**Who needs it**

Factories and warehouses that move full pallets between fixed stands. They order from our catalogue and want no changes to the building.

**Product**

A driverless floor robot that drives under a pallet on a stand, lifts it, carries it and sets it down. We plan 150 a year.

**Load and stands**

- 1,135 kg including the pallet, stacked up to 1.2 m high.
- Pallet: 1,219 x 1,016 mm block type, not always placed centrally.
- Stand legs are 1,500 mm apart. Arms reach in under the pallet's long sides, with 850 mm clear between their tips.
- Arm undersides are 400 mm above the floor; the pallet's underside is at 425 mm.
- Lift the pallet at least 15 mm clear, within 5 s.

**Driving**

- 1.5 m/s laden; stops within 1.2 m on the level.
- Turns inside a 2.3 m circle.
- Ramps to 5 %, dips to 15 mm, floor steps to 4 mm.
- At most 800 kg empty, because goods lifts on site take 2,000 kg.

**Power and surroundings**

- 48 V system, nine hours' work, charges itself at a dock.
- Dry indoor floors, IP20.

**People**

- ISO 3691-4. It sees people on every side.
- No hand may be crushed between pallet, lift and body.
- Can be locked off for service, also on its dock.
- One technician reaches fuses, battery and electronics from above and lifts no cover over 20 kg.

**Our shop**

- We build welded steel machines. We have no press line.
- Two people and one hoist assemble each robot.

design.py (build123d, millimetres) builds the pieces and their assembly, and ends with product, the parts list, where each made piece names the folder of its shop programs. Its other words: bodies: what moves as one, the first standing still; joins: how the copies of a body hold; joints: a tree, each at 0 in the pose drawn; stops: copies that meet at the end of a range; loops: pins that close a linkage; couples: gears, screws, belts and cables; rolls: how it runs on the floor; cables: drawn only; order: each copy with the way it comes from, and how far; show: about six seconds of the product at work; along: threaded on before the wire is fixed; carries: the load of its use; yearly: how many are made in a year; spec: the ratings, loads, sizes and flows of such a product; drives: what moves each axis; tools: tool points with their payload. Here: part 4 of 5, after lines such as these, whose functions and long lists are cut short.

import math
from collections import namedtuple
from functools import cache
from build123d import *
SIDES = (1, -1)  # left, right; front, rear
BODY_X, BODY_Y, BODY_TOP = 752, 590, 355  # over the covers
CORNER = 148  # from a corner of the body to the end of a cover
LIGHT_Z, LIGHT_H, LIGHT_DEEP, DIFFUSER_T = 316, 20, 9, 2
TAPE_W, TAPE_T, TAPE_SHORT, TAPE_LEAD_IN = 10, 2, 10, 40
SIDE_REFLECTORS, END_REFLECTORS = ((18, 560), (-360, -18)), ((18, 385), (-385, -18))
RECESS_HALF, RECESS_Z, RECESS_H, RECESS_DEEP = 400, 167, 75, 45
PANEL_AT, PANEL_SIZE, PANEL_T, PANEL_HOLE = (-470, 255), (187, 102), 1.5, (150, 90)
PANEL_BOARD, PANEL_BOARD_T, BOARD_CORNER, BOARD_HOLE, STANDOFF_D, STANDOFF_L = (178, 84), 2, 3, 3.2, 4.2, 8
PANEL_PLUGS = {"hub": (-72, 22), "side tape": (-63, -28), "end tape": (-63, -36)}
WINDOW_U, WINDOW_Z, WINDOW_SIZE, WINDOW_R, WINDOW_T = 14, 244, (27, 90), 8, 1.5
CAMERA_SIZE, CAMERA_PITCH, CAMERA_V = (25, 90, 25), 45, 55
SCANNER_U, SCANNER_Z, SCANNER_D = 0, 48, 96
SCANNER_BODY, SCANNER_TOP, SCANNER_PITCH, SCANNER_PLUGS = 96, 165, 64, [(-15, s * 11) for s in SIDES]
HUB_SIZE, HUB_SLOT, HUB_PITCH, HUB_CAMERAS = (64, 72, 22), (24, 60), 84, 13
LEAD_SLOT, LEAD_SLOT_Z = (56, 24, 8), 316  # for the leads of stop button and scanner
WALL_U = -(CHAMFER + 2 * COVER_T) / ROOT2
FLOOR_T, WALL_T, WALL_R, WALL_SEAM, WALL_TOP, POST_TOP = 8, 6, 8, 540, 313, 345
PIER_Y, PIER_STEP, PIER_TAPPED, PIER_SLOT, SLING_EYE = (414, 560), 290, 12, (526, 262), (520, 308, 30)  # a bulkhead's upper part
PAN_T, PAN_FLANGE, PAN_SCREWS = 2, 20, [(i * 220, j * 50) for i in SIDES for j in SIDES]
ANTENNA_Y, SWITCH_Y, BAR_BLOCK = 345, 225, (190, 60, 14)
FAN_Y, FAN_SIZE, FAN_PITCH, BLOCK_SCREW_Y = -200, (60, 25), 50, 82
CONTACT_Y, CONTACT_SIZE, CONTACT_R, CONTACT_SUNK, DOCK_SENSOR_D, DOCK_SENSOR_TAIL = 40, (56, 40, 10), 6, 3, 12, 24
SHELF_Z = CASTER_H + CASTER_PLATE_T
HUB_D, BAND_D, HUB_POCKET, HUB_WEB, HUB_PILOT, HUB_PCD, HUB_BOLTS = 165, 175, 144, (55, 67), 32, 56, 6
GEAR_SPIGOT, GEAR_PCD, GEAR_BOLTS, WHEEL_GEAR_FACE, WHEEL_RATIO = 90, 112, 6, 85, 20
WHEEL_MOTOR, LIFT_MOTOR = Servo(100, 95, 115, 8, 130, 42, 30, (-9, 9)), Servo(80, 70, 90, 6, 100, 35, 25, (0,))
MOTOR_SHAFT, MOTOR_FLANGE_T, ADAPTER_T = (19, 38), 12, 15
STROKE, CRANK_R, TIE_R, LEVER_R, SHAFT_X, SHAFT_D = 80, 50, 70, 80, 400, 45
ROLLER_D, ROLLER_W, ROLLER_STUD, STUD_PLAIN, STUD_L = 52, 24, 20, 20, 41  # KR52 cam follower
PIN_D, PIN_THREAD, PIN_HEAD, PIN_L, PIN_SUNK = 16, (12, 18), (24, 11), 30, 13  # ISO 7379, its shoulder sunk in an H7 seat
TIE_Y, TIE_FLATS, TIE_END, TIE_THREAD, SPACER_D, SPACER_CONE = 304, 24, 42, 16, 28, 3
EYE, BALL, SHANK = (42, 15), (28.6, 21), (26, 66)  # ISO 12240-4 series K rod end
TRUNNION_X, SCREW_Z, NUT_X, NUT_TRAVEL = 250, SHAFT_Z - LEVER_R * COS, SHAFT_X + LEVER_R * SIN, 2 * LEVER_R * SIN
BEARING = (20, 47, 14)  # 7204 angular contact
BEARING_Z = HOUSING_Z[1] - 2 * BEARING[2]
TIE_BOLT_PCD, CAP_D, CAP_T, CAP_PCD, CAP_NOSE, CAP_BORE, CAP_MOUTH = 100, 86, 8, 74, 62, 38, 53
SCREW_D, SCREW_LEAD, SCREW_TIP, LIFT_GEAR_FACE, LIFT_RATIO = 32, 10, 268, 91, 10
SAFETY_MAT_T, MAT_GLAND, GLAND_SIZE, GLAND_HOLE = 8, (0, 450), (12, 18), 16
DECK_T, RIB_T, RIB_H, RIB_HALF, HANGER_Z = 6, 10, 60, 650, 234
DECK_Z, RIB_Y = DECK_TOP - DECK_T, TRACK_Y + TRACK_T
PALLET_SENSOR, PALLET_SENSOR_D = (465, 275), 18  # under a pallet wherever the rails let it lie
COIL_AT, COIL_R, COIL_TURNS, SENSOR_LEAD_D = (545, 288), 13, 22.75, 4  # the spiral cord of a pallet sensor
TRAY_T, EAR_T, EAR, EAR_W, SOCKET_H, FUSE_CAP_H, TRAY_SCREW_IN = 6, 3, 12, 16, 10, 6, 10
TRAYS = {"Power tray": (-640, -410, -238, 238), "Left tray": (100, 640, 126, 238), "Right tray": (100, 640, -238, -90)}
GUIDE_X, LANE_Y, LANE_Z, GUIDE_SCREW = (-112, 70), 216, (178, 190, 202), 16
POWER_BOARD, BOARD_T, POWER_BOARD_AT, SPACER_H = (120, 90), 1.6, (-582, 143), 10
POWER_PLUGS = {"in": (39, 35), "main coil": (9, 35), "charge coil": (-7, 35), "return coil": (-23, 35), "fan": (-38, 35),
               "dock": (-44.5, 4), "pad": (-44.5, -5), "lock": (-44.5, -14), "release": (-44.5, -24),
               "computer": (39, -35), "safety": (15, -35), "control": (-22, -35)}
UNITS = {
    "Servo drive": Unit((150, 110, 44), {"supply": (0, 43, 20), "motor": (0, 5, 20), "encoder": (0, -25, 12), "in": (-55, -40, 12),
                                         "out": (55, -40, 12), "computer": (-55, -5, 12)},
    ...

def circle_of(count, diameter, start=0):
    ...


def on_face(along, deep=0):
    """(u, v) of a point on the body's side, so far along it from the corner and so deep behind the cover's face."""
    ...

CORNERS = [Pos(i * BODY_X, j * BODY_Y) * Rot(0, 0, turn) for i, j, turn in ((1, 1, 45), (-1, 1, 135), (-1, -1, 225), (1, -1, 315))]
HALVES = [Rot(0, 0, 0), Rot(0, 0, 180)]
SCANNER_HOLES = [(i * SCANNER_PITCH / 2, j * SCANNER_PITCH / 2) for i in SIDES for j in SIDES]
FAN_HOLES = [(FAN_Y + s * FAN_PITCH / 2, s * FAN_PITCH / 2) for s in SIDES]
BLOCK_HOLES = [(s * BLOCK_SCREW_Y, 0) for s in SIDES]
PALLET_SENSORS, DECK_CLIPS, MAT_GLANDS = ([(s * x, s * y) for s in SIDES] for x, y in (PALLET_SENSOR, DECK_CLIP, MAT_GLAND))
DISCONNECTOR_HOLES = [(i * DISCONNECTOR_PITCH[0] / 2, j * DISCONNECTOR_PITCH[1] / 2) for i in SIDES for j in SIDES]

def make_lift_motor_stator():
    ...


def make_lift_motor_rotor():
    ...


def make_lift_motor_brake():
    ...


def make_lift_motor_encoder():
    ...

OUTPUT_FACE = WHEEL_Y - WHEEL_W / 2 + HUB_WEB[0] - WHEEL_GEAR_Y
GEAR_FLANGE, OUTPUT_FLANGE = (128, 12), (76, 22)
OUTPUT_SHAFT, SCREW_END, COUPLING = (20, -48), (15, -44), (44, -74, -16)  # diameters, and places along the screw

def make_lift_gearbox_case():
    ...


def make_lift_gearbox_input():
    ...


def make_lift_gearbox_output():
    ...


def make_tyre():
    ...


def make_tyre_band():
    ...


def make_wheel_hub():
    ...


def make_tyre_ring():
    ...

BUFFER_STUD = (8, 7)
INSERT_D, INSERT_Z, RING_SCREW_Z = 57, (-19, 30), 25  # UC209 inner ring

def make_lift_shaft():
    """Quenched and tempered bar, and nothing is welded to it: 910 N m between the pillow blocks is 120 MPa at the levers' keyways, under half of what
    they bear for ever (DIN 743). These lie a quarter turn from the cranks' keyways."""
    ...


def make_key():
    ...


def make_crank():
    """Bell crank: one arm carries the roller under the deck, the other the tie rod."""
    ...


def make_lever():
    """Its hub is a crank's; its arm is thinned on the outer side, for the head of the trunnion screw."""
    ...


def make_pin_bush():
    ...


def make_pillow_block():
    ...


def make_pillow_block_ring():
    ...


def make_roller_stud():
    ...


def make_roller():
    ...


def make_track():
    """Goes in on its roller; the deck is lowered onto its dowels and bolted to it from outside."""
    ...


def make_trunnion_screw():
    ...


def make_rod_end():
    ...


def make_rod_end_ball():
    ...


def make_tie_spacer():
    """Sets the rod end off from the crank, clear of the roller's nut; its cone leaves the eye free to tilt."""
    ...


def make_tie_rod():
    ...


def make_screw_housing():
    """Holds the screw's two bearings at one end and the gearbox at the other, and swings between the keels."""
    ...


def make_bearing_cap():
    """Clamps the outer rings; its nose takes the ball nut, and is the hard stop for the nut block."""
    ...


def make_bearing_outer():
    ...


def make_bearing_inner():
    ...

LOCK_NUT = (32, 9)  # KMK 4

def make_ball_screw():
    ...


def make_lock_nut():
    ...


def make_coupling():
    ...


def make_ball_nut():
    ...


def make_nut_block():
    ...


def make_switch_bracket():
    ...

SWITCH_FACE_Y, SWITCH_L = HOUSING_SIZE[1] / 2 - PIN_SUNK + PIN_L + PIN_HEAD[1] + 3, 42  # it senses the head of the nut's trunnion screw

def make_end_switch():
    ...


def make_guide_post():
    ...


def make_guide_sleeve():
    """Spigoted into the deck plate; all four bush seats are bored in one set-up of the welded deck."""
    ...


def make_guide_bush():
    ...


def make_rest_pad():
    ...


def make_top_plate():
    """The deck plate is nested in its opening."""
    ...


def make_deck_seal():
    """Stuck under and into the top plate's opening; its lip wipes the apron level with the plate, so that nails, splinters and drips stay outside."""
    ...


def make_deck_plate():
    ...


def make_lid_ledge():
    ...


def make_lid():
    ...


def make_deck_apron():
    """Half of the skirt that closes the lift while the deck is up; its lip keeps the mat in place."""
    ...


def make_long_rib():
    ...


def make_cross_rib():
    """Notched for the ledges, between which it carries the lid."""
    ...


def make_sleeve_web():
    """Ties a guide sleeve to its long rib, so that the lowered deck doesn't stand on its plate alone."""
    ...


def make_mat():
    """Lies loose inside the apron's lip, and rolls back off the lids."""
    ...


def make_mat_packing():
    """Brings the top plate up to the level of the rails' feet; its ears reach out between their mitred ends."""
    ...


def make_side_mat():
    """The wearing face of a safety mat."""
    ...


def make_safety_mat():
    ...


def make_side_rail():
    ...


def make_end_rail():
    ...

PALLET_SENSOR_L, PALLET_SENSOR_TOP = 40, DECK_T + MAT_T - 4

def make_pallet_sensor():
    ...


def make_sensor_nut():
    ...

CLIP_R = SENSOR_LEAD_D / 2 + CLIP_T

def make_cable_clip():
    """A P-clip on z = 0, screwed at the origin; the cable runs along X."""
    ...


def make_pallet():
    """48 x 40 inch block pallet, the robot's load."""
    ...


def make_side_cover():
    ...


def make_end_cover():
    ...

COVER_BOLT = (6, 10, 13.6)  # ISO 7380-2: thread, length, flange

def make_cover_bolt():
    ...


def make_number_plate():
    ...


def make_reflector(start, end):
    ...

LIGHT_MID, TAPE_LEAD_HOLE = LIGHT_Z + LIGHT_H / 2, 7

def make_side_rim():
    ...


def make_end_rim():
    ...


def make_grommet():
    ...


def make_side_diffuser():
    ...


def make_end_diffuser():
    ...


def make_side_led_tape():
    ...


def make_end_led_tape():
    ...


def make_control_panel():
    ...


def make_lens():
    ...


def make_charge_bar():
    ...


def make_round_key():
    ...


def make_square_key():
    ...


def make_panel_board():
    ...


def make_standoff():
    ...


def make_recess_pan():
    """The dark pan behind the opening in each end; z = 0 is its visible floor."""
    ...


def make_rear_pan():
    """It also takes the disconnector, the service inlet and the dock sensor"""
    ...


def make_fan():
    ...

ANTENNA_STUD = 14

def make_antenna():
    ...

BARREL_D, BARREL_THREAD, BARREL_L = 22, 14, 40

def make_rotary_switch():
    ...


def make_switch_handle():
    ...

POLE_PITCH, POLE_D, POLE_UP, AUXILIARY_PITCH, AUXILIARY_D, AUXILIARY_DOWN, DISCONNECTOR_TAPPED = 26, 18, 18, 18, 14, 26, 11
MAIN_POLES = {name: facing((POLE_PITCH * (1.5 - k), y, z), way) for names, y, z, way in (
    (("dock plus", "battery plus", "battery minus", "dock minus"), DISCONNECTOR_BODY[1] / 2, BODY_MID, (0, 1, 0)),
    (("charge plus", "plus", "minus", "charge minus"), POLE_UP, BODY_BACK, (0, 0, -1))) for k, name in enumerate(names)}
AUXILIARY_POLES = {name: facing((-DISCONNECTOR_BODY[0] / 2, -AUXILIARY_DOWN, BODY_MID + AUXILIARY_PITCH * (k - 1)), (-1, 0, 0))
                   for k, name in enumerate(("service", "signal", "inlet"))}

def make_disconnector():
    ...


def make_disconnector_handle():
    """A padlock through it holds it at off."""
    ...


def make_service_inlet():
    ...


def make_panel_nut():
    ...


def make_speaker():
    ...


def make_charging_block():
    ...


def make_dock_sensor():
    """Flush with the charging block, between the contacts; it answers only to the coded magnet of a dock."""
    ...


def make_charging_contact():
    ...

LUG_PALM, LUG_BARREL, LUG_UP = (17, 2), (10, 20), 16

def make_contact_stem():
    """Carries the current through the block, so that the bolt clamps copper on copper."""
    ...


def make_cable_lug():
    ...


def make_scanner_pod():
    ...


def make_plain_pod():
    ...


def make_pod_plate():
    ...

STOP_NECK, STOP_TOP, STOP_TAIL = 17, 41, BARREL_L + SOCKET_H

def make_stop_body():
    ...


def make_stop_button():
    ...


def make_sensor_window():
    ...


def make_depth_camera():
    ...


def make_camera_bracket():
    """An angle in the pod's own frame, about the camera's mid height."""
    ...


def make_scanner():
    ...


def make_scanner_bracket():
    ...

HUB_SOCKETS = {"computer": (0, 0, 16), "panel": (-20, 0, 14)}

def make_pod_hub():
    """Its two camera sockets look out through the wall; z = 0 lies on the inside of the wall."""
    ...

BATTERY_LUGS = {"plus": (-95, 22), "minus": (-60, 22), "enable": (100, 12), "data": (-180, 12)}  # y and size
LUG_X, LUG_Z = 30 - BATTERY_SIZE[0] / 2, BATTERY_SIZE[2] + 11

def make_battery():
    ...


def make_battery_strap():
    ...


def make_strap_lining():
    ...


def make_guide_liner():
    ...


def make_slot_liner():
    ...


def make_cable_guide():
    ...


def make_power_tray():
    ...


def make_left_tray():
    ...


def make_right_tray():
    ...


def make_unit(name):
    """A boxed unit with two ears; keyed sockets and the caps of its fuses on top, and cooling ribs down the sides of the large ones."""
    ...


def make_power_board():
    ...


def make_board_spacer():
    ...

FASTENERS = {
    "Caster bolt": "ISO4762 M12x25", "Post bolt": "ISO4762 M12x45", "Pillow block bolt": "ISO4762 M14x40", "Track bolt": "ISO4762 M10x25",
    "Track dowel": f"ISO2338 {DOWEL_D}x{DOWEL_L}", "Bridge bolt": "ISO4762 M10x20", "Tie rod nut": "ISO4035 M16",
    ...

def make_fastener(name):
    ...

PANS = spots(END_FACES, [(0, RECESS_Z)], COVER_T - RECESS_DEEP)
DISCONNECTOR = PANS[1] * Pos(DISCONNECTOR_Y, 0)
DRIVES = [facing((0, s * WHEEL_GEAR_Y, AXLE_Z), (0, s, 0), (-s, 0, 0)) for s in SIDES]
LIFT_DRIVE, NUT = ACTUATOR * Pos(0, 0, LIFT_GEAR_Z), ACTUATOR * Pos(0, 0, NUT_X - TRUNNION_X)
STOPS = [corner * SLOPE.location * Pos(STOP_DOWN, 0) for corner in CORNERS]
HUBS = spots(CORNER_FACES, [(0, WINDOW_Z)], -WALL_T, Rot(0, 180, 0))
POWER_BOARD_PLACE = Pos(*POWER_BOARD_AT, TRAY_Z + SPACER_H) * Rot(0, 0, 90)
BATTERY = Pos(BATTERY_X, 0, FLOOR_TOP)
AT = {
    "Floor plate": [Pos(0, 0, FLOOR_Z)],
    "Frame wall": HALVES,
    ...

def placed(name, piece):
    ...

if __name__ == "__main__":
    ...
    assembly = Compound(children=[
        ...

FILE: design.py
        *placed("Wheel motor bolt", make_fastener("Wheel motor bolt")),  # Wheel motor bolt
        *placed("Wheel hub", make_wheel_hub()),  # Wheel hub
        *placed("Tyre band", make_tyre_band()),  # Tyre band
        *placed("Tyre", make_tyre()),  # Tyre
        *placed("Tyre ring", make_tyre_ring()),  # Tyre ring
        *placed("Tyre screw", make_fastener("Tyre screw")),  # Tyre screw
        *placed("Hub bolt", make_fastener("Hub bolt")),  # Hub bolt
        *placed("Lift shaft", make_lift_shaft()),  # Lift shaft
        *placed("Lever", make_lever()),  # Lever
        *placed("Lever key", make_key()),  # Lever key
        *placed("Lever screw", make_fastener("Lever screw")),  # Lever screw
        *placed("Crank", make_crank()),  # Crank
        *placed("Key", make_key()),  # Key
        *placed("Set screw", make_fastener("Set screw")),  # Set screw
        *placed("Pillow block", make_pillow_block()),  # Pillow block

        *placed("Pillow block ring", make_pillow_block_ring()),  # Pillow block ring
        *placed("Ring screw", make_fastener("Ring screw")),  # Ring screw
        *placed("Pillow block washer", make_fastener("Pillow block washer")),  # Pillow block washer
        *placed("Pillow block bolt", make_fastener("Pillow block bolt")),  # Pillow block bolt
        *placed("Roller stud", make_roller_stud()),  # Roller stud
        *placed("Roller", make_roller()),  # Roller
        *placed("Roller nut", make_fastener("Roller nut")),  # Roller nut
        *placed("Track", make_track()),  # Track
        *placed("Track bolt", make_fastener("Track bolt")),  # Track bolt
        *placed("Track dowel", make_fastener("Track dowel")),  # Track dowel
        *placed("Tie rod", make_tie_rod()),  # Tie rod
        *placed("Rod end", make_rod_end()),  # Rod end
        *placed("Rod end ball", make_rod_end_ball()),  # Rod end ball
        *placed("Tie rod nut", make_fastener("Tie rod nut")),  # Tie rod nut
        *placed("Tie spacer", make_tie_spacer()),  # Tie spacer
        *placed("Tie bolt", make_fastener("Tie bolt")),  # Tie bolt
        *placed("Screw housing", make_screw_housing()),  # Screw housing
        *placed("Ball screw", make_ball_screw()),  # Ball screw
        *placed("Coupling", make_coupling()),  # Coupling
        *placed("Bearing outer", make_bearing_outer()),  # Bearing outer
        *placed("Bearing inner", make_bearing_inner()),  # Bearing inner
        *placed("Lock nut", make_lock_nut()),  # Lock nut
        *placed("Bearing cap", make_bearing_cap()),  # Bearing cap
        *placed("Cap screw", make_fastener("Cap screw")),  # Cap screw
        *placed("Housing bolt", make_fastener("Housing bolt")),  # Housing bolt
        *placed("Lift gearbox case", make_lift_gearbox_case()),  # Lift gearbox case
        *placed("Lift gearbox input", make_lift_gearbox_input()),  # Lift gearbox input
        *placed("Lift gearbox output", make_lift_gearbox_output()),  # Lift gearbox output
        *placed("Lift motor stator", make_lift_motor_stator()),  # Lift motor stator
        *placed("Lift motor rotor", make_lift_motor_rotor()),  # Lift motor rotor
        *placed("Lift motor brake", make_lift_motor_brake()),  # Lift motor brake
        *placed("Lift motor encoder", make_lift_motor_encoder()),  # Lift motor encoder
        *placed("Lift motor bolt", make_fastener("Lift motor bolt")),  # Lift motor bolt
        *placed("Ball nut", make_ball_nut()),  # Ball nut
        *placed("Nut block", make_nut_block()),  # Nut block
        *placed("Nut screw", make_fastener("Nut screw")),  # Nut screw
        *placed("Pin bush", make_pin_bush()),  # Pin bush
        *placed("Trunnion screw", make_trunnion_screw()),  # Trunnion screw
        *placed("Switch bracket", make_switch_bracket()),  # Switch bracket
        *placed("End switch", make_end_switch()),  # End switch
        *placed("End switch nut", make_fastener("End switch nut")),  # End switch nut
        *placed("Guide post", make_guide_post()),  # Guide post
        *placed("Rest pad", make_rest_pad()),  # Rest pad
        *placed("Post bolt", make_fastener("Post bolt")),  # Post bolt
        *placed("Guide sleeve", make_guide_sleeve()),  # Guide sleeve
        *placed("Guide bush", make_guide_bush()),  # Guide bush
        *placed("Deck plate", make_deck_plate()),  # Deck plate
        *placed("Deck apron", make_deck_apron()),  # Deck apron
        *placed("Long rib", make_long_rib()),  # Long rib
        *placed("Cross rib", make_cross_rib()),  # Cross rib
        *placed("Sleeve web", make_sleeve_web()),  # Sleeve web
        *placed("Lid ledge", make_lid_ledge()),  # Lid ledge
        *placed("Lid", make_lid()),  # Lid
        *placed("Lid screw", make_fastener("Lid screw")),  # Lid screw
        *placed("Top plate", make_top_plate()),  # Top plate
        *placed("Deck seal", make_deck_seal()),  # Deck seal
        *placed("Top screw", make_fastener("Top screw")),  # Top screw
        *placed("Mat", make_mat()),  # Mat
        *placed("Mat packing", make_mat_packing()),  # Mat packing
        *placed("Safety mat", make_safety_mat()),  # Safety mat
        *placed("Side mat", make_side_mat()),  # Side mat
        *placed("Side rail", make_side_rail()),  # Side rail
        *placed("End rail", make_end_rail()),  # End rail
        *placed("Rail screw", make_fastener("Rail screw")),  # Rail screw
        *placed("Pallet sensor", make_pallet_sensor()),  # Pallet sensor
        *placed("Sensor nut", make_sensor_nut()),  # Sensor nut
        *placed("Cable clip", make_cable_clip()),  # Cable clip
        *placed("Clip screw", make_fastener("Clip screw")),  # Clip screw
        *placed("Pallet", make_pallet()),  # Pallet
        *placed("Side cover", make_side_cover()),  # Side cover
        *placed("End cover", make_end_cover()),  # End cover
        *placed("Number plate", make_number_plate()),  # Number plate
        *placed("Cover screw", make_fastener("Cover screw")),  # Cover screw
        *placed("Cover bolt", make_cover_bolt()),  # Cover bolt
        *placed("Plate screw", make_fastener("Plate screw")),  # Plate screw
        *placed("Long reflector", make_reflector(*SIDE_REFLECTORS[0])),  # Long reflector
        *placed("Short reflector", make_reflector(*SIDE_REFLECTORS[1])),  # Short reflector
        *placed("End reflector", make_reflector(*END_REFLECTORS[0])),  # End reflector
        *placed("Side rim", make_side_rim()),  # Side rim
        *placed("End rim", make_end_rim()),  # End rim
        *placed("Rim screw", make_fastener("Rim screw")),  # Rim screw
        *placed("Grommet", make_grommet()),  # Grommet
        *placed("Side diffuser", make_side_diffuser()),  # Side diffuser
        *placed("End diffuser", make_end_diffuser()),  # End diffuser
        *placed("Side LED tape", make_side_led_tape()),  # Side LED tape
        *placed("End LED tape", make_end_led_tape()),  # End LED tape
        *placed("Control panel", make_control_panel()),  # Control panel
        *placed("Green lens", make_lens()),  # Green lens
        *placed("Blue lens", make_lens()),  # Blue lens
        *placed("Charge bar", make_charge_bar()),  # Charge bar
        *placed("Round key", make_round_key()),  # Round key
        *placed("Square key", make_square_key()),  # Square key
        *placed("Panel board", make_panel_board()),  # Panel board
        *placed("Standoff", make_standoff()),  # Standoff
        *placed("Panel screw", make_fastener("Panel screw")),  # Panel screw
        *placed("Recess pan", make_recess_pan()),  # Recess pan
        *placed("Rear pan", make_rear_pan()),  # Rear pan
        *placed("Pan screw", make_fastener("Pan screw")),  # Pan screw
        *placed("Fan", make_fan()),  # Fan
        *placed("Fan screw", make_fastener("Fan screw")),  # Fan screw
        *placed("Antenna", make_antenna()),  # Antenna
        *placed("Antenna nut", make_fastener("Antenna nut")),  # Antenna nut
        *placed("Rotary switch", make_rotary_switch()),  # Rotary switch
        *placed("Switch handle", make_switch_handle()),  # Switch handle
        *placed("Panel nut", make_panel_nut()),  # Panel nut
        *placed("Disconnector", make_disconnector()),  # Disconnector
        *placed("Disconnector handle", make_disconnector_handle()),  # Disconnector handle
        *placed("Disconnector screw", make_fastener("Disconnector screw")),  # Disconnector screw
        *placed("Service inlet", make_service_inlet()),  # Service inlet
        *placed("Speaker", make_speaker()),  # Speaker
        *placed("Charging block", make_charging_block()),  # Charging block
        *placed("Dock sensor", make_dock_sensor()),  # Dock sensor
        *placed("Dock sensor nut", make_fastener("Dock sensor nut")),  # Dock sensor nut
        *placed("Block screw", make_fastener("Block screw")),  # Block screw
        *placed("Charging contact", make_charging_contact()),  # Charging contact
        *placed("Contact stem", make_contact_stem()),  # Contact stem
        *placed("Cable lug", make_cable_lug()),  # Cable lug
        *placed("Contact bolt", make_fastener("Contact bolt")),  # Contact bolt
        *placed("Scanner pod", make_scanner_pod()),  # Scanner pod
        *placed("Plain pod", make_plain_pod()),  # Plain pod
        *placed("Pod plate", make_pod_plate()),  # Pod plate
        *placed("Pod screw", make_fastener("Pod screw")),  # Pod screw
        *placed("Pod plate screw", make_fastener("Pod plate screw")),  # Pod plate screw
        *placed("Pod plate nut", make_fastener("Pod plate nut")),  # Pod plate nut
        *placed("Stop body", make_stop_body()),  # Stop body
        *placed("Stop button", make_stop_button()),  # Stop button
        *placed("Sensor window", make_sensor_window()),  # Sensor window
        *placed("Depth camera", make_depth_camera()),  # Depth camera
        *placed("Camera bracket", make_camera_bracket()),  # Camera bracket
        *placed("Camera screw", make_fastener("Camera screw")),  # Camera screw
        *placed("Bracket screw", make_fastener("Bracket screw")),  # Bracket screw
        *placed("Scanner", make_scanner()),  # Scanner
        *placed("Scanner bracket", make_scanner_bracket()),  # Scanner bracket
        *placed("Scanner screw", make_fastener("Scanner screw")),  # Scanner screw
        *placed("Shelf screw", make_fastener("Shelf screw")),  # Shelf screw
        *placed("Pod hub", make_pod_hub()),  # Pod hub
        *placed("Hub screw", make_fastener("Hub screw")),  # Hub screw
        *placed("Battery", make_battery()),  # Battery
        *placed("Battery strap", make_battery_strap()),  # Battery strap
        *placed("Strap lining", make_strap_lining()),  # Strap lining
        *placed("Cable guide", make_cable_guide()),  # Cable guide
        *placed("Guide liner", make_guide_liner()),  # Guide liner
        *placed("Slot liner", make_slot_liner()),  # Slot liner
        *placed("Foot screw", make_fastener("Foot screw")),  # Foot screw
        *placed("Power tray", make_power_tray()),  # Power tray
        *placed("Left tray", make_left_tray()),  # Left tray
        *placed("Right tray", make_right_tray()),  # Right tray
        *placed("Tray screw", make_fastener("Tray screw")),  # Tray screw
        *placed("Servo drive", make_unit("Servo drive")),  # Servo drive
        *placed("Network switch", make_unit("Network switch")),  # Network switch
        *placed("Computer", make_unit("Computer")),  # Computer
        *placed("Safety controller", make_unit("Safety controller")),  # Safety controller
        *placed("Inertial sensor", make_unit("Inertial sensor")),  # Inertial sensor
        *placed("Main fuse", make_unit("Main fuse")),  # Main fuse
        *placed("Auxiliary fuse", make_unit("Auxiliary fuse")),  # Auxiliary fuse
        *placed("Diode module", make_unit("Diode module")),  # Diode module
        *placed("Contactor", make_unit("Contactor")),  # Contactor
        *placed("Distribution block", make_unit("Distribution block")),  # Distribution block
        *placed("Converter", make_unit("Converter")),  # Converter
        *placed("Unit screw", make_fastener("Unit screw")),  # Unit screw
        *placed("Power board", make_power_board()),  # Power board
        *placed("Board spacer", make_board_spacer()),  # Board spacer
        *placed("Board screw", make_fastener("Board screw")),  # Board screw
    ])


# ---------------------------------------------------------------- cables

def passing(body, at, way):
    return [body, [round(v, 2) for v in at], [round(v, 4) for v in way]]


def lead(d, finish, *path, on=()):
    """A cable through these corners, each rounded to over three diameters. on: the bodies that hold its first corners."""
    path = [Vector(p) for p in path]
    bodies = [*on, *["frame"] * len(path)]
    ways = [(b - a).normalized() for a, b in zip(path, path[1:])]
    points = [(bodies[0], path[0], ways[0])]
    for body, corner, a, b in zip(bodies[1:], path[1:], ways, ways[1:]):
        radius, half = 3.3 * d, math.radians(a.get_angle(b)) / 2
        middle = corner + (b - a).normalized() * radius * (1 / math.cos(half) - 1)
        points += [(body, corner - a * radius * math.tan(half), a), (body, middle, (a + b).normalized()), (body, corner + b * radius * math.tan(half), b)]
    points.append((bodies[len(path) - 1], path[-1], ways[-1]))
    return {"d": d, "finish": f"{finish} rubber", "through": [passing(*p) for p in points]}


def point(place, x=0, y=0, z=0):
    return (place * Pos(x, y, z)).position


def socket(unit, name, copy=0):
    x, y, _ = UNITS[unit].sockets[name]
    return point(AT[unit][copy], x, y, UNITS[unit].size[2] + SOCKET_H)


def plug(name):
    return point(POWER_BOARD_PLACE, *POWER_PLUGS[name], BOARD_T)


def lug(name, x=0):
    return point(BATTERY, LUG_X + x, BATTERY_LUGS[name][0], LUG_Z)


def hub(corner, name, out=0):
    return point(HUBS[corner], *HUB_SOCKETS[name][:2], HUB_SIZE[2] + SOCKET_H + out)


def rise(end, z):
    return [end, (end.X, end.Y, z)]


def drop(end, z):
    return rise(end, z)[::-1]


def arch(d, finish, start, end, z):
    return lead(d, finish, *rise(start, z), *drop(end, z))


def motor_plugs(place, m):
    """The power plug, then one for each channel of the encoder."""
    return [point(place, 0, m.flange / 2 + 24, -m.stator / 2), *[point(place, x, 0.35 * m.flange + 14, -m.stator - m.brake - m.encoder / 2) for x in m.channels]]


def pole(name, out=0):
    return point(DISCONNECTOR * (MAIN_POLES | AUXILIARY_POLES)[name], 0, 0, SOCKET_H + out)


def wheel_cables(k):
    power, *channels = motor_plugs(DRIVES[k], WHEEL_MOTOR)
    monitor, feedback = sorted(channels, key=lambda p: p.X)
    arm, s = [f"{('left', 'right')[k]} arm"] * 2, SIDES[k]
    return [lead(12, "orange", *rise(power, 240), *drop(socket("Servo drive", "motor", k), 240), on=arm),
            lead(7, "green", *rise(feedback, 205), *drop(socket("Servo drive", "encoder", k), 205), on=arm),
            lead(7, "green", *rise(monitor, 222), (300, s * 166, 222), (350, s * 156, 200), *[(552, 156, 200)] * (k == 0),
                 *drop(socket("Safety controller", f"{('left', 'right')[k]} encoder"), 200), on=arm)]


def in_pod(k, *points):
    return [point(CORNERS[k], *p) for p in points]


def through_wall(k, v):
    """Up the outside of a corner wall and in by its slot."""
    return in_pod(k, (WALL_U + 20, v, LEAD_SLOT_Z), (WALL_U - 52, v, LEAD_SLOT_Z))


def stop_lead(k):
    """Its loop lets the pod come off far enough to reach the plug."""
    return [point(STOPS[k], 0, 0, -STOP_TAIL), *in_pod(k, (-32, 0, 260), (-22, 30, 184), (WALL_U + 20, 30, 184)), *through_wall(k, 18)]


def scanner_lead(k, port):
    (u, v), aside = SCANNER_PLUGS[port], (-8, -19)[port]
    return [*in_pod(k, (SCANNER_U + u, v, SCANNER_TOP + 14), (SCANNER_U + u, v, 207), (WALL_U + 20, aside, 207)), *through_wall(k, aside)]


def hub_lead(k):
    return [hub(k, "computer"), hub(k, "computer", 35)]


def side_lane(s, lane, end):
    """Along a side wall, through the slots of both piers."""
    y, z = s * (PIER_SLOT[0] - 17 + 10 * lane), PIER_SLOT[1]
    return [(-540, y, z), (end, y, z)]


def front_lane(x, z, start, end, turn=None):
    """Across the front, behind the recess pan, to a socket."""
    return [(x, start, z), (x, end.Y if turn is None else turn, z), *drop(end, z)]


def camera_cables(k):
    return [lead(4, "black", *in_pod(k, (WINDOW_U, s * CAMERA_V, WINDOW_Z), (WINDOW_U, s * 22, WINDOW_Z), (u, 0, z), (WALL_U - WALL_T + SOCKET_H, 0, z)))
            for s, u in zip(SIDES, (-15, -55)) for z in [WINDOW_Z - s * HUB_CAMERAS]]


def panel_cables(k):
    """From the hub to the control panel beside it, and from there to the tapes on both sides of that corner."""
    def behind(along, deep, z, side=1):
        u, v = on_face(along, deep)
        return point(CORNERS[k], u, side * v, z)

    def board(name, deep):
        x, y = PANEL_PLUGS[name]
        return [behind(BODY_X + PANEL_AT[0] + x, d, PANEL_AT[1] + y) for d in (STANDOFF_L + PANEL_BOARD_T, deep)]

    tape = CORNER + TAPE_LEAD_IN
    return [lead(4, "grey", *board("hub", 40), hub(k, "panel", 20), hub(k, "panel")),
            lead(4, "white", *board("side tape", 34), behind(tape, 34, LIGHT_MID), behind(tape, LIGHT_DEEP, LIGHT_MID)),
            lead(4, "white", *board("end tape", 42), board("end tape", 42)[1] + (0, 0, 113), behind(tape, 44, LIGHT_MID, -1), behind(tape, LIGHT_DEEP, LIGHT_MID, -1))]


def pallet_lead(k, *way):
    """Between a clip under the deck and one on the shelf it is a spiral cord, 90 long when closed and good for 300, which the lift draws from 169 to 249."""
    (x, y), d, half = PALLET_SENSOR, SENSOR_LEAD_D, HALVES[k]
    tail, top, bottom, steps = DECK_Z - PALLET_SENSOR_L, DECK_Z - CLIP_R, CLIP_Z, round(4 * COIL_TURNS)
    turn_x, turn_z = x + 6.75 * d, tail - 3.5 * d
    corners = [(x, y, tail), (x, y, turn_z), (turn_x, y, turn_z), (turn_x, y, top), (COIL_AT[0], y, top)]
    cord = lead(d, "black", *[point(half, *p) for p in corners], on=["deck"] * len(corners))
    for n in range(1, steps):
        quarter = half * Pos(*COIL_AT, top + (bottom - top) * n / steps) * Rot(0, 0, 90 * n)
        cord["through"].append(passing("deck" if 2 * n < steps else "frame", point(quarter, 0, -COIL_R), Plane(quarter).x_dir))
    cord["through"] += lead(d, "black", point(half, COIL_AT[0] - COIL_R, COIL_AT[1], bottom), *way)["through"]
    return cord


def safety(name):
    return socket("Safety controller", name)


def mat_lead(k, turn):
    """Through the front pier above the side lanes, then in under the deck's apron."""
    s, y, z = SIDES[k], PIER_SLOT[0], PIER_SLOT[1] + 7
    gland = point(AT["Safety mat"][k], *MAT_GLAND, -GLAND_SIZE[1])
    return lead(5, "yellow", *rise(gland, z), (100, s * y, z), (500, s * y, z), (500, s * 480, z), (500, s * 430, 250), (500, turn, 250),
                *drop(safety(f"{('left', 'right')[k]} mat"), 250))


LOW, MID, HIGH = LANE_Z
NEAR, FAR, CLIP_Z = LANE_Y - 9, LANE_Y + 9, SHELF_Z + CLIP_R
LIFT_POWER, LIFT_ENCODER = motor_plugs(LIFT_DRIVE, LIFT_MOTOR)
PLUS_CONTACT, MINUS_CONTACT = [point(place, 0, LUG_UP, LUG_BARREL[1]) for place in AT["Cable lug"]]
ON_SWITCH, RELEASE, INLET = [point(place, 0, 0, -BARREL_L) for place in AT["Rotary switch"] + AT["Service inlet"]]
FRONT_ANTENNA, REAR_ANTENNA = [point(antenna, 0, 0, -ANTENNA_STUD) for antenna in AT["Antenna"]]
FRONT_FAN, REAR_FAN = [point(fan) for fan in AT["Fan"]]
DOCK_SENSOR = point(PANS[1], 0, 0, -DOCK_SENSOR_TAIL)

# Rails: every source passes the disconnector first, so that its padlock isolates the robot on its dock too: battery and charging contacts by the four main
#   poles, the service inlet by the auxiliary two. 48 V from the battery (51.2 V, 100 Ah, 200 A peak) goes on through the 150 A main fuse and the main
#   contactor to the distribution block, in 25 mm2; 48 V, 90 A from the charging contacts through a contactor in each pole to the fuse and to the block.
#   The converter takes 48 V through the diode module from whichever is live: the battery by the 15 A auxiliary fuse, the charging contacts, or the service
#   inlet. So a flat robot that is switched on wakes on its dock or on a lead, and neither contact is tied to the battery in one pole or the other.
#   24 V, 12 A from the converter to the power board and its fuses; 5 V in each pod hub and on each panel board. No rail is tied to the frame.
# Contactors: the safety controller switches both ends of each coil and reads each mirror contact back, by the 16-core control cable and the power board.
#   It closes the charging pair only while the dock sensor answers and the diode module reports the dock's voltage, and lets the robot drive only with both
#   open and the contacts dead. A contactor that doesn't drop blocks the next start. The disconnector's signal contact opens first, and drops all three.
# Wheel motors (36 A, 100 A peak) and lift motor (18 A): a servo drive each, fed in 10 and 6 mm2 from the block's 63 and 32 A fuses. The orange cable
#   carries the phases and the drive's 24 V brake output. Of a wheel encoder's two green cables one goes to its drive and one to the safety controller.
#   The computer commands the drives by CAN; the violet bus from drive to drive carries that, and 24 V and safe torque off from the safety controller.
#   From the block on, and to and from the converter, each drawn cable holds both poles. Cable ties to the trays and the frame are left out
# Safety controller, each by a lead of its own: four two-channel stop buttons, both scanners (24 V and safe outputs), both end switches, both pallet
#   sensors, both safety mats and the front fan. A stop removes torque by the bus cable, and drops the main contactor; the brakes then close.
#   The deck moves only while the scanners see nobody within 1.5 m (ISO 13855); the mats count until the lower end switch answers, 4 mm above the pads.
# Computer: four pod hubs by USB 3 with 24 V, battery data, inertial sensor and speaker; its 24 V branch loops on to the network switch, which has the
#   scanners' data, the safety controller and the antennas. Each hub takes two cameras, and two of them a panel board, which drives two LED tapes.
# The front rotary switch turns the robot on and off: the battery holds its output for 30 s more, while the computer shuts down.
# Brake release switch, dock sensor and rear fan: power board.
CABLES = [
    lead(10, "red", lug("plus"), lug("plus", -37), (-352, -216, 296), (-575, -216, 296), *drop(pole("battery plus"), 245)),
    lead(10, "black", lug("minus"), lug("minus", -51), (-366, -230, 274), (-560, -230, 274), *drop(pole("battery minus"), 250)),
    lead(10, "red", PLUS_CONTACT, PLUS_CONTACT + (41, 0, 0), (-665, -125, 260), *drop(pole("dock plus"), 260)),
    lead(10, "black", MINUS_CONTACT, MINUS_CONTACT + (31, 0, 0), (-645, -35, 255), *drop(pole("dock minus"), 255)),
    lead(10, "red", pole("plus"), pole("plus", 65), *drop(socket("Main fuse", "in"), 125)),
    lead(10, "black", pole("minus"), pole("minus", 35), *drop(socket("Distribution block", "minus"), 120)),
    *[lead(10, colour, pole(name), *drop(socket("Contactor", "in", k), pole(name).Z))
      for k, name, colour in ((1, "charge plus", "red"), (2, "charge minus", "black"))],
    arch(10, "red", socket("Main fuse", "out"), socket("Contactor", "in"), 155),
    arch(10, "red", socket("Contactor", "out"), socket("Distribution block", "plus"), 155),
    arch(10, "red", socket("Contactor", "out", 1), socket("Main fuse", "charge"), 155),
    lead(10, "black", *rise(socket("Contactor", "out", 2), 155), (-525, -70, 155), *drop(socket("Distribution block", "charge"), 130)),
    *[lead(d, "red", *rise(socket("Distribution block", name), z), (x, y, z), *drop(socket("Servo drive", "supply", k), z))
      for k, (d, name, x, y, z) in enumerate(((12, "left", -335, FAR, LOW), (12, "right", -375, -FAR, LOW), (10, "lift", -478, FAR, MID)))],
    lead(6, "red", *rise(socket("Main fuse", "auxiliary"), 120), (-520, 0, 105), *drop(socket("Auxiliary fuse", "plus"), 105)),
    arch(6, "black", socket("Distribution block", "auxiliary"), socket("Auxiliary fuse", "minus"), 120),
    arch(8, "red", socket("Auxiliary fuse", "out"), socket("Diode module", "battery"), 115),
    lead(6, "red", *rise(socket("Contactor", "sense", 1), 145), (-521, -75, 120), *drop(socket("Diode module", "dock plus"), 120)),
    lead(6, "black", *rise(socket("Contactor", "sense", 2), 155), (-545, -10, 155), *drop(socket("Diode module", "dock minus"), 155)),
    lead(8, "red", INLET, INLET + (22, 0, 0), (-635, 110, pole("inlet").Z), pole("inlet", 98), pole("inlet")),
    lead(8, "red", pole("service"), pole("service", 53), (-570, 70, pole("service").Z), *drop(socket("Diode module", "service"), 105)),
    lead(8, "red", *rise(socket("Diode module", "out"), 105), (-500, 100, 130), *drop(socket("Converter", "in"), 130)),
    lead(8, "red", *rise(socket("Converter", "out"), 130), (-625, 165, 130), *drop(plug("in"), 110)),
    lead(5, "blue", *rise(plug("main coil"), 85), (-550, 55, 140), *drop(socket("Contactor", "coil"), 140)),
    lead(5, "blue", *rise(plug("charge coil"), 85), (-578, 30, 145), *drop(socket("Contactor", "coil", 1), 145)),
    lead(5, "blue", *rise(plug("return coil"), 120), (-617, -35, 120), *drop(socket("Contactor", "coil", 2), 140)),
    lead(4, "grey", *rise(plug("lock"), pole("signal").Z), pole("signal", 113), pole("signal")),
    lead(4, "grey", *rise(plug("pad"), 105), (-545, 80, 105), *drop(socket("Diode module", "pad"), 105)),
    lead(4, "grey", *rise(plug("dock"), RECESS_Z), DOCK_SENSOR + (13, 0, 0), DOCK_SENSOR),
    lead(4, "blue", *rise(plug("fan"), 95), REAR_FAN + (10, 0, 0), REAR_FAN),
    lead(4, "blue", *rise(plug("release"), 105), (-640, 20, RECESS_Z), RELEASE + (27, 0, 0), RELEASE),
    lead(7, "blue", *rise(plug("computer"), 125), (-460, 182, 125), (-380, 105, LOW), (-380, -NEAR, LOW), *drop(socket("Computer", "power"), LOW)),
    lead(9, "blue", *rise(plug("safety"), 110), (-505, 65, MID), (-380, 10, MID), (-380, -NEAR, MID), (400, -NEAR, MID), *drop(safety("power"), MID)),
    lead(9, "grey", *rise(plug("control"), 130), (-445, 121, 130), (-370, 45, HIGH), (-370, -FAR, HIGH), (400, -FAR, HIGH), *drop(safety("control"), HIGH)),
    lead(6, "violet", lug("data", 30), lug("data", 240), (-40, -NEAR, HIGH), (280, -NEAR, HIGH), *drop(socket("Computer", "battery"), HIGH)),
    *wheel_cables(0), *wheel_cables(1),
    lead(10, "orange", LIFT_POWER, (LIFT_POWER.X, 140, SCREW_Z), (TRUNNION_X + 10, 140, SCREW_Z), (315, 192, SCREW_Z),
         *drop(socket("Servo drive", "motor", 2), SCREW_Z), on=["actuator"] * 2),
    lead(7, "green", LIFT_ENCODER, (LIFT_ENCODER.X, 110, SCREW_Z), (0, 110, 160), (TRUNNION_X, 110, 160), (310, 160, 160),
         *drop(socket("Servo drive", "encoder", 2), 160), on=["actuator"] * 3),
    *[lead(4, "black", point(switch, 0, 0, SWITCH_L + 6), (switch.position.X, y, SCREW_Z), (safety(name).X, y, SCREW_Z), *drop(safety(name), SCREW_Z))
      for switch, name, y in zip(AT["End switch"], ("down", "up"), (159, 165))],
    arch(6, "violet", socket("Computer", "drives"), socket("Servo drive", "computer", 1), 150),
    lead(7, "violet", *rise(safety("drives"), 165), (420, -142, 165), *drop(socket("Servo drive", "in", 1), 165)),
    arch(7, "violet", socket("Servo drive", "out", 1), socket("Servo drive", "in"), 126),
    arch(7, "violet", socket("Servo drive", "out"), socket("Servo drive", "in", 2), 126),
    *[cable for k in range(4) for cable in camera_cables(k)], *panel_cables(0), *panel_cables(2),
    lead(7, "black", *hub_lead(0), *front_lane(674, 240, 400, socket("Computer", "pod 1"), -90)),
    lead(7, "black", *hub_lead(1), *side_lane(1, 0, 570), *front_lane(674, 228, 390, socket("Computer", "pod 2"), -135)),
    lead(7, "black", *hub_lead(2), *side_lane(-1, 0, 512), (512, -200, 216), *drop(socket("Computer", "pod 3"), 216)),
    lead(7, "black", *hub_lead(3), (570, -400, 228), (520, -235, 228), *drop(socket("Computer", "pod 4"), 228)),
    lead(5, "yellow", *stop_lead(0), *front_lane(698, 240, 420, safety("stop 1"))),
    lead(5, "yellow", *stop_lead(1), *side_lane(1, 1, 575), *front_lane(686, 216, 390, safety("stop 2"), -190)),
    lead(5, "yellow", *stop_lead(2), *side_lane(-1, 3, 585), (585, -250, 240), *drop(safety("stop 3"), 240)),
    lead(5, "yellow", *stop_lead(3), *front_lane(686, 228, -420, safety("stop 4"))),
    lead(6, "blue", *scanner_lead(0, 0), *front_lane(686, 252, 420, socket("Network switch", "scanner 1"))),
    lead(6, "yellow", *scanner_lead(0, 1), *front_lane(698, 252, 420, safety("scanner 1"))),
    lead(6, "blue", *scanner_lead(2, 0), *side_lane(-1, 2, 572), (572, -100, 252), *drop(socket("Network switch", "scanner 3"), 252)),
    lead(6, "yellow", *scanner_lead(2, 1), *side_lane(-1, 1, 530), (530, -260, 240), *drop(safety("scanner 3"), 240)),
    pallet_lead(0, (COIL_AT[0] - COIL_R, 190, CLIP_Z), (541, 165, 210), *drop(safety("front pallet"), 210)),
    pallet_lead(1, (COIL_R - COIL_AT[0], -240, CLIP_Z), (-515, -FAR, MID), (445, -FAR, MID), *drop(safety("rear pallet"), MID)),
    mat_lead(0, -100), mat_lead(1, -260),
    lead(4, "blue", ON_SWITCH, ON_SWITCH - (22, 0, 0), (630, 200, 195), (520, NEAR, MID), (450, NEAR, HIGH), (-20, NEAR, HIGH), lug("enable", 240), lug("enable", 30)),
    lead(4, "blue", *rise(socket("Computer", "power out"), 140), (542, -60, 140), *drop(socket("Network switch", "power"), 140)),
    lead(4, "blue", FRONT_FAN, FRONT_FAN - (15, 0, 0), *drop(safety("fan"), RECESS_Z)),
    lead(4, "grey", point(PANS[0], -CONTACT_Y), point(PANS[0], -CONTACT_Y, 0, -30), (660, -100, 150), (590, -100, 150), (500, -100, RECESS_Z), (490, -178, RECESS_Z),
         *drop(socket("Computer", "speaker"), RECESS_Z)),
    arch(4, "grey", socket("Inertial sensor", "data"), socket("Computer", "inertial"), 145),
    lead(6, "blue", *rise(socket("Computer", "network"), 146), (545, -80, 146), *drop(socket("Network switch", "computer"), 146)),
    arch(6, "blue", safety("network"), socket("Network switch", "safety"), 162),
    lead(3, "black", FRONT_ANTENNA, FRONT_ANTENNA - (16, 0, 0), (677, 245, 195), *drop(socket("Network switch", "front"), 195)),
    lead(3, "black", REAR_ANTENNA, REAR_ANTENNA + (16, 0, 0), (-698, -260, 215), (-698, FAR, 215), (-450, FAR, HIGH), (470, FAR, HIGH),
         *drop(socket("Network switch", "rear"), HIGH)),
]


# ---------------------------------------------------------------- the product

def copies(*names, part=0, of=1):
    """The copies of these pieces; or one of several equal shares of each."""
    return [f"{name}-{k + 1}" for name in names for each in [len(AT[name]) // of] for k in range(part * each, (part + 1) * each)]


def joined(kind, pairs):
    return [[a, b, kind] for a, b in pairs]


def put(names, way=(0, 0, 1), travel=350, then=None):
    """then: the further move, from there outward, by which it clears what is already built."""
    names = names if isinstance(names, list) else [names]
    if then:
        return {"put": names, "path": [[round(v * travel, 3) for v in way], list(then)]}
    return {"put": names, "from": [round(v, 4) for v in way], "travel": travel}


def along_axis(names, travel=None, then=None):
    """Steps that bring copies in along their own Z: screws, nuts, bushes and what plugs into a panel."""
    ways = {}
    for name in names:
        piece, number = name.rsplit("-", 1)
        way = tuple(round(v, 4) + 0 for v in Plane(AT[piece][int(number) - 1]).z_dir)
        ways.setdefault((piece, way), []).append(name)
    return [put(some, way, travel or float((FASTENERS[piece] + "x0").split("x")[1]) + 12, then) for (piece, way), some in ways.items()]


def thread_in(name, *moves):
    """A way in of several straight moves, given from the piece's place outward."""
    return {"put": [name] if isinstance(name, str) else name, "path": [list(move) for move in moves]}


def first(name):
    return {"put": [name] if isinstance(name, str) else name}


def made(material, finish, *names):
    return {name: {"folder": name.lower().replace(" ", "_"), "material": material, "finish": finish} for name in names}


def bought(title, finish, grams=None, material="steel C45", threads=()):
    return {"bought": title, "finish": finish, "material": material, **({"grams": grams} if grams else {}), **({"threads": list(threads)} if threads else {})}


def tapped(d, points, z0, z1, pitch=None, male=False):
    coarse = {3: 0.5, 4: 0.7, 5: 0.8, 6: 1, 8: 1.25, 10: 1.5, 12: 1.75, 16: 2}
    return [{"male": male, "d": d, "pitch": pitch or coarse[d], "from": [*p, z0], "to": [*p, z1]} for p in points]


def stud(d, z0, z1, pitch=None):
    return tapped(d, [(0, 0)], z0, z1, pitch, True)


STEEL, STRONG, SHEET, ALLOY, PLASTIC = "mild steel S235", "structural steel S355", "aluminium 5052-H32", "aluminium 6061-T6", "PC-ABS"
BLACK, WHITE, BLUE, GREY, DARK = "#17181a paint", "#e6e4de paint", "#1057c8 paint", "#6d7074 paint", "#34373c paint"
WHEEL_SERVO = "brushless servo motor 48 V 1.5 kW, 4.8 N m at 3000 rpm, with 8 N m spring brake, hand release and two-channel safety encoder"
LIFT_SERVO = "brushless servo motor 48 V 750 W, 2.4 N m at 3000 rpm, with 3 N m spring brake, hand release and absolute encoder"
WHEEL_GEARS = "planetary wheel gearbox 20:1, 150 N m rated, 240 accelerating, 375 at an emergency stop, on taper roller bearings for 10 kN, with lip seal"
LIFT_GEARS = "planetary gearbox 10:1, size 80, 38 N m"
TWIN_CASTER, PILLOW = "twin-wheel swivel castor 125 mm, 8 kN", "pillow block bearing UCP209"
BALL_SCREW = "ball screw 32 x 10, 47 kN dynamic, with flanged nut, wipers and grease nipple"
MAIN_SWITCH = "switch-disconnector 80 V DC, four poles of 200 A and two of 16 A, with early-break signal contact and padlockable handle"
TYRE = "press-on tyre 200 x 80 x 165, polyurethane 93 Shore A on a steel band"
FOLLOWER, ANGULAR, ROD_END = "cam follower bearing KR52", "angular contact ball bearing 7204 B", "rod end bearing M16, bore 16, maintenance-free"
STOP_SWITCH, SELECTOR = "emergency stop switch 22 mm, 40 mm mushroom, 2 NC, 24 V", "rotary switch 22 mm, 24 V 6 A"
LEFT_RIGHT, FRONT_REAR = ("left", "right"), ("front", "rear")
QUARTER_NAMES = [f"{a} {b}" for a in FRONT_REAR for b in LEFT_RIGHT]

PIECES = {
    **made(STRONG, BLACK, "Floor plate", "Spine", "Rear spine", "Bulkhead", "Rear bulkhead", "Cross beam", "Gusset", "Front caster plate", "Rear shelf",
           "Post boss", "Corner plate", "Keel", "Pivot lug", "Inner lug", "Lug tie", "Hatch jamb"),
    **made(STEEL, BLACK, "Frame wall", "Wheel hatch", "Scanner bracket", "Deck apron"),
    **made(STRONG, BLACK, "Deck plate", "Long rib", "Cross rib", "Sleeve web", "Guide sleeve", "Lid ledge", "Lid"), **made(STRONG, GREY, "Top plate"),
    **made(STEEL, BLUE, "Side rail", "End rail"),
    **made(STEEL, "zinc steel", "Keeper", "Tie rod", "Tyre ring", "Switch bracket", "Battery strap", "Bearing cap"),
    **made(STRONG, "zinc steel", "Swing arm", "Pivot sleeve", "Caster pad", "Bridge", "Wheel hub", "Tie spacer"),
    **made(STRONG, "blackened steel", "Lever", "Crank", "Nut block", "Screw housing"), **made("alloy steel 42CrMo4", "blackened steel", "Lift shaft"),
    **made("hardened shaft steel", "steel", "Guide post", "Pivot pin"),
    **made("wear steel 450 HB", "blackened steel", "Track"),
    **made(SHEET, WHITE, "Side cover", "End cover"), **made(SHEET, BLUE, "Number plate"), **made(SHEET, GREY, "Pod plate"),
    **made(SHEET, DARK, "Recess pan", "Rear pan", "Control panel"), **made(SHEET, "aluminium", "Camera bracket", "Cable guide", "Mat packing"),
    **made(ALLOY, "aluminium", *TRAYS),
    **made("aluminium 6063-T6", WHITE, "Side rim", "End rim"),
    **made("acrylic", "#bfe6ff plastic", "Side diffuser"), **made("acrylic", "#f6f8ff plastic", "End diffuser"),
    **made("acrylic", "#0e1012 plastic", "Sensor window"),
    **made(PLASTIC, WHITE, "Scanner pod", "Plain pod"),
    **made("rubber NBR", "#2c2d2e rubber", "Mat", "Side mat", "Rest pad"),
    **made("acetal (POM)", "black plastic", "Charging block"), **made("copper", "silver", "Charging contact", "Contact stem"),
    **made("FR4", "green", "Power board", "Panel board"),
    **{name: {"bought": code} for name, code in FASTENERS.items()},
    **{name: {"bought": FASTENERS[name], "finish": "blackened steel"}
       for name in ("Cover screw", "Plate screw", "Pod screw", "Panel screw", "Pod plate screw", "Fan screw")},
    "Standoff": {"bought": "STANDOFF M3x8"}, "Cable lug": bought("right-angle tube cable lug 25 mm2, M8", "tin", None, "copper"),
    "Cover bolt": bought("flanged button head screw ISO 7380-2 M6 x 10", "blackened steel", threads=stud(COVER_BOLT[0], 0, -COVER_BOLT[1])),
    "Grommet": bought("push-in cable grommet 4 x 7", "black rubber", None, "rubber EPDM"),
    "Guide liner": bought("push-in cable grommet 42 x 48", "black rubber", None, "rubber EPDM"),
    "Slot liner": bought("push-in cable grommet 56 x 24", "black rubber", None, "rubber EPDM"),
    "Strap lining": bought("self-adhesive rubber strip 40 x 3", "black rubber", None, "rubber EPDM"),
    "Caster top": bought(TWIN_CASTER, "zinc steel", 2300),
    "Caster fork": bought(TWIN_CASTER, "zinc steel", 1500), "Caster wheels": bought(TWIN_CASTER, "#5b6470 plastic", 4200, "TPU"),
    "Tyre": bought(TYRE, "#b4501e plastic", 700, "TPU"), "Tyre band": bought(TYRE, "steel", None, STEEL),

    "Wheel motor stator": bought(WHEEL_SERVO, "black paint", 3900), "Wheel motor rotor": bought(WHEEL_SERVO, "steel", 1700),
    "Wheel motor brake": bought(WHEEL_SERVO, "dark grey paint", 1300), "Wheel motor encoder": bought(WHEEL_SERVO, "red plastic", 300),
    "Lift motor stator": bought(LIFT_SERVO, "black paint", 2000), "Lift motor rotor": bought(LIFT_SERVO, "steel", 900),
    "Lift motor brake": bought(LIFT_SERVO, "dark grey paint", 700), "Lift motor encoder": bought(LIFT_SERVO, "red plastic", 200),
    "Wheel gearbox case": bought(WHEEL_GEARS, "blackened steel", 5200, threads=tapped(8, circle_of(4, WHEEL_MOTOR.circle, 45), 0, ADAPTER_T)
                                 + tapped(8, circle_of(GEAR_BOLTS, GEAR_PCD), WHEEL_GEAR_FACE, WHEEL_GEAR_FACE - GEAR_FLANGE[1])),
    "Wheel gearbox input": bought(WHEEL_GEARS, "steel", 350),
    "Wheel gearbox output": bought(WHEEL_GEARS, "steel", 2600, threads=tapped(10, circle_of(HUB_BOLTS, HUB_PCD), OUTPUT_FACE, OUTPUT_FACE - 18)),
    "Lift gearbox case": bought(LIFT_GEARS, "blackened steel", 2200, threads=tapped(6, circle_of(4, LIFT_MOTOR.circle, 45), 0, ADAPTER_T)
                                + tapped(8, circle_of(4, TIE_BOLT_PCD, 45), LIFT_GEAR_FACE, LIFT_GEAR_FACE - ADAPTER_T)),
    "Lift gearbox input": bought(LIFT_GEARS, "steel", 300), "Lift gearbox output": bought(LIFT_GEARS, "steel", 650),
    "Ball screw": bought(BALL_SCREW, "steel", 1600, threads=stud(BEARING[0], COUPLING[2], BEARING_Z, 1)), "Ball nut": bought(BALL_SCREW, "steel", 900),
    "Lock nut": bought("self-locking bearing nut KMK 4, M20 x 1", "steel", threads=tapped(BEARING[0], [(0, 0)], 0, LOCK_NUT[1], 1)),
    "Coupling": bought("keyed jaw coupling 44 x 58, bores 20 and 15, 60 N m", "aluminium", 220, ALLOY),
    "Bearing outer": bought(ANGULAR, "steel", 60, "bearing steel 100Cr6"), "Bearing inner": bought(ANGULAR, "steel", 50, "bearing steel 100Cr6"),
    "Pillow block": bought(PILLOW, "#2f6b46 paint", 1800, "cast iron"),
    "Pillow block ring": bought(PILLOW, "steel", 420, "bearing steel 100Cr6",
                                [{"male": False, "d": 6, "pitch": 1, "from": [0, INSERT_D / 2, RING_SCREW_Z], "to": [0, SHAFT_D / 2, RING_SCREW_Z]}]),
    "Roller stud": bought(FOLLOWER, "steel", 200, "bearing steel 100Cr6", stud(ROLLER_STUD, -STUD_PLAIN, -STUD_L, 1.5)),
    "Roller": bought(FOLLOWER, "steel", 260, "bearing steel 100Cr6"),
    **{name: bought("parallel key DIN 6885 B 14 x 9 x 25", "steel") for name in ("Key", "Lever key")},
    "Rod end": bought(ROD_END, "zinc steel", 160, threads=[{"male": True, "d": TIE_THREAD, "pitch": 2, "from": [SHANK[0], 0, 0], "to": [SHANK[1], 0, 0]}]),
    "Rod end ball": bought(ROD_END, "steel", 55, "bearing steel 100Cr6"),
    "Trunnion screw": bought("shoulder screw ISO 7379 16 x 30, M12", "blackened steel", None, "alloy steel 42CrMo4",
                             stud(PIN_THREAD[0], 0, -PIN_THREAD[1])),
    "Pivot bush": bought("self-lubricating flanged bronze bush with graphite plugs, 25 D8 x 32 x 25", "bronze", None, "phosphor bronze"),
    "Pin bush": bought("self-lubricating flanged bronze bush with graphite plugs, 16 D8 x 20 x 14", "bronze", None, "phosphor bronze"),
    "Guide bush": bought("self-lubricating bronze bush with graphite plugs, 30 D8 x 36 x 25", "bronze", None, "phosphor bronze"),
    "Pivot shim": bought("shim ring DIN 988 25 x 35 x 1.5", "steel"),
    "Buffer": bought("rubber buffer 40 x 20 with M8 stud", "black rubber", 45, "rubber NR", stud(BUFFER_STUD[0], 0, -BUFFER_STUD[1])),
    "End switch": bought("inductive proximity sensor M12, 24 V, 8 mm range", "nickel", 30, "brass C360", stud(12, 3, SWITCH_L, 1)),
    "Pallet sensor": bought("photoelectric sensor M18, 24 V, 200 mm", "black plastic", 40, "brass C360",
                            stud(PALLET_SENSOR_D, 8 - PALLET_SENSOR_L, PALLET_SENSOR_TOP, 1)),
    "Sensor nut": bought("sensor lock nut M18 x 1", "nickel", None, "brass C360", tapped(PALLET_SENSOR_D, [(0, 0)], 0, 4, 1)),
    "Cable clip": bought("cable P-clip 4 mm, for M5", "black plastic", None, "PA6"),
    "Safety mat": bought("pressure-sensitive safety mat 8 mm, cut to outline, 24 V, trips at 50 N on a finger (ISO 13856-3)", "#2c2d2e rubber", None, "rubber NBR"),
    "Deck seal": bought("self-adhesive lip seal profile 12 x 10, by the metre", "black rubber", None, "rubber EPDM"),
    "Pallet": {**bought("block pallet 48 x 40 inch", "#2377c4 paint", 28000, "pine"), "prop": True},
    **{name: bought(f"retroreflective tape 48 mm, {name.split()[0].lower()} strip", "#c4c4c6 plastic", None, "PET")
       for name in ("Long reflector", "Short reflector", "End reflector")},
    "Side LED tape": bought("RGB LED tape 24 V 17 W, 1188 mm", "white plastic", 40, PLASTIC),
    "End LED tape": bought("RGB LED tape 24 V 12 W, 864 mm", "white plastic", 30, PLASTIC),
    "Green lens": bought("panel light pipe 8 mm, green", "#7ee030 plastic", None, "PC"),
    "Blue lens": bought("panel light pipe 8 mm, blue", "#3060ff plastic", None, "PC"),
    "Charge bar": bought("panel light pipe 30 x 11, yellow", "#e4f030 plastic", None, "PC"),
    "Round key": bought("tactile switch 12 mm with round cap, 12 V 50 mA", "#9a9ca0 plastic", 2, PLASTIC),
    "Square key": bought("tactile switch 12 mm with square cap, 12 V 50 mA", "#9a9ca0 plastic", 2, PLASTIC),
    "Fan": bought("filter fan 60 x 25, 24 V 3 W", "black plastic", 70, PLASTIC, tapped(4, [(x - FAN_Y, y) for x, y in FAN_HOLES], FAN_SIZE[1], 0)),
    "Antenna": bought("Wi-Fi stub antenna, M10 mount", "white plastic", 40, PLASTIC, stud(10, 0, -ANTENNA_STUD, 1)),
    "Rotary switch": bought(SELECTOR, "#d8b020 plastic", 60, PLASTIC, stud(BARREL_D, 0, -BARREL_THREAD, 1)),
    "Switch handle": bought(SELECTOR, "black plastic", 20, PLASTIC),
    "Disconnector": bought(MAIN_SWITCH, "#d8b020 plastic", 1100, "PBT-GF30 V0", tapped(5, DISCONNECTOR_HOLES, -PAN_T, -PAN_T - DISCONNECTOR_TAPPED)),
    "Disconnector handle": bought(MAIN_SWITCH, "#d8302a plastic", 40, "PA6-GF30"),
    "Dock sensor": bought("coded magnetic proximity sensor M12, 24 V, 25 mm range", "black plastic", 25, "PBT-GF30",
                          stud(DOCK_SENSOR_D, 6 - DOCK_SENSOR_TAIL, BAR_BLOCK[2], 1)),
    "Service inlet": bought("two-pole panel inlet 22 mm with cap, 48 V 15 A", "black plastic", 45, "PBT-GF30 V0", stud(BARREL_D, 0, -BARREL_THREAD, 1)),
    "Stop body": bought(STOP_SWITCH, "#2a2620 plastic", 35, PLASTIC, stud(BARREL_D, 0, -BARREL_THREAD, 1)),
    "Stop button": bought(STOP_SWITCH, "#d8302a plastic", 15, PLASTIC),
    "Panel nut": bought("panel nut M22 x 1", "black plastic", None, "PA6-GF30", tapped(BARREL_D, [(0, 0)], 0, 5, 1)),
    "Speaker": bought("flat speaker 10 W with amplifier", "black plastic", 180, PLASTIC, tapped(5, BLOCK_HOLES, 0, BAR_BLOCK[2] - 2)),
    "Depth camera": bought("stereo depth camera 90 x 25 x 25, USB 5 V 3 W", "aluminium", 75, ALLOY, tapped(3, [(0, s * CAMERA_PITCH / 2) for s in SIDES], 0, 5)),
    "Scanner": bought("safety laser scanner 275 degrees, 30 m, 24 V 7 W", "#101112 plastic", 1150, ALLOY, tapped(5, SCANNER_HOLES, SCANNER_TOP, SCANNER_TOP - 10)),
    "Pod hub": bought("USB 3 hub with screw-lock sockets, fed with 24 V: two 5 V ports and one 24 V port", "dark grey plastic", 160, PLASTIC),
    "Battery": bought("lithium iron phosphate battery 51.2 V 100 Ah with fuse, protection board (BMS) and thermistors", "#3a4a60 paint", 55000, STEEL),
    "Servo drive": bought("servo drive 48 V, 50 A, 100 A peak, with CAN, safe torque off and brake output", "#2c5aa0 paint", 900, ALLOY),
    "Network switch": bought("Ethernet switch with Wi-Fi radio, 24 V 8 W", "dark grey paint", 450, ALLOY),
    "Computer": bought("fanless industrial computer 24 V 60 W, with CAN and four USB 3 ports that carry 24 V", "aluminium", 2200, ALLOY),
    "Safety controller": bought("safety controller 24 V 10 W, with inputs for encoders, scanners, stop buttons, mats and feedback contacts, and three two-pole outputs",
                                "#e8c020 plastic", 900, PLASTIC),
    "Inertial sensor": bought("inertial measurement unit 5 V", "orange paint", 50, ALLOY),
    "Main fuse": bought("fuse 150 A 80 V in holder", "black plastic", 220, "PBT-GF30 V0"),
    "Auxiliary fuse": bought("fuse 15 A 80 V in two-pole holder", "black plastic", 60, "PBT-GF30 V0"),
    "Diode module": bought("diode OR-ing module 80 V 15 A with three fused inputs, blocking in both poles, and an isolated input-live signal", "aluminium", 200, ALLOY),
    "Contactor": bought("DC contactor 200 A 80 V with precharge and mirror contact, 24 V coil", "black plastic", 450, "PBT-GF30 V0"),
    "Distribution block": bought("two-pole distribution block 200 A with fuses 63, 63 and 32 A", "grey plastic", 600, "PBT-GF30 V0"),
    "Converter": bought("DC-DC converter 48 V to 24 V, 300 W", "aluminium", 750, ALLOY),
    "Board spacer": bought("hexagon spacer M3 x 10, male-female", "brass", None, "brass C360", stud(3, 0, -5) + tapped(3, [(0, 0)], SPACER_H, SPACER_H - 7)),
}

PIECES["Deck plate"]["threads"] = tapped(PALLET_SENSOR_D, PALLET_SENSORS, DECK_T, 0, 1) + tapped(5, DECK_CLIPS, 0, DECK_T)

SERVO_CASE = ("stator", "brake", "encoder")
ON_SHAFT = ("Lift shaft", "Crank", "Key", "Set screw", "Pillow block ring", "Ring screw", "Roller stud", "Roller nut", "Tie spacer", "Rod end ball", "Tie bolt")
# The pallet only rests on the mat, and stop buttons, keys and switch handles move on their units; all stand with the body that carries them
BODIES = {
    "frame": ["Floor plate-1"],
    "deck": copies("Deck plate", "Deck apron", "Long rib", "Cross rib", "Sleeve web", "Guide sleeve", "Guide bush", "Lid ledge", "Lid", "Lid screw", "Track",
                   "Track bolt", "Track dowel", "Mat", "Pallet sensor", "Sensor nut", "Pallet") + copies("Cable clip", "Clip screw", part=0, of=2),
    "front shaft": copies(*ON_SHAFT, part=0, of=2) + copies("Lever", "Lever key", "Lever screw") + copies("Pin bush", part=1, of=2),
    "rear shaft": copies(*ON_SHAFT, part=1, of=2),
    "actuator": copies("Screw housing", "Bearing outer", "Bearing cap", "Cap screw", "Housing bolt", "Lift gearbox case", "Lift motor bolt",
                       *[f"Lift motor {p}" for p in SERVO_CASE])
                + copies("Trunnion screw", part=0, of=2),
    "screw": copies("Ball screw", "Bearing inner", "Lock nut", "Coupling", "Lift gearbox output"),
    "lift rotor": copies("Lift motor rotor", "Lift gearbox input"),
    "nut": copies("Ball nut", "Nut block", "Nut screw") + copies("Trunnion screw", part=1, of=2),
}
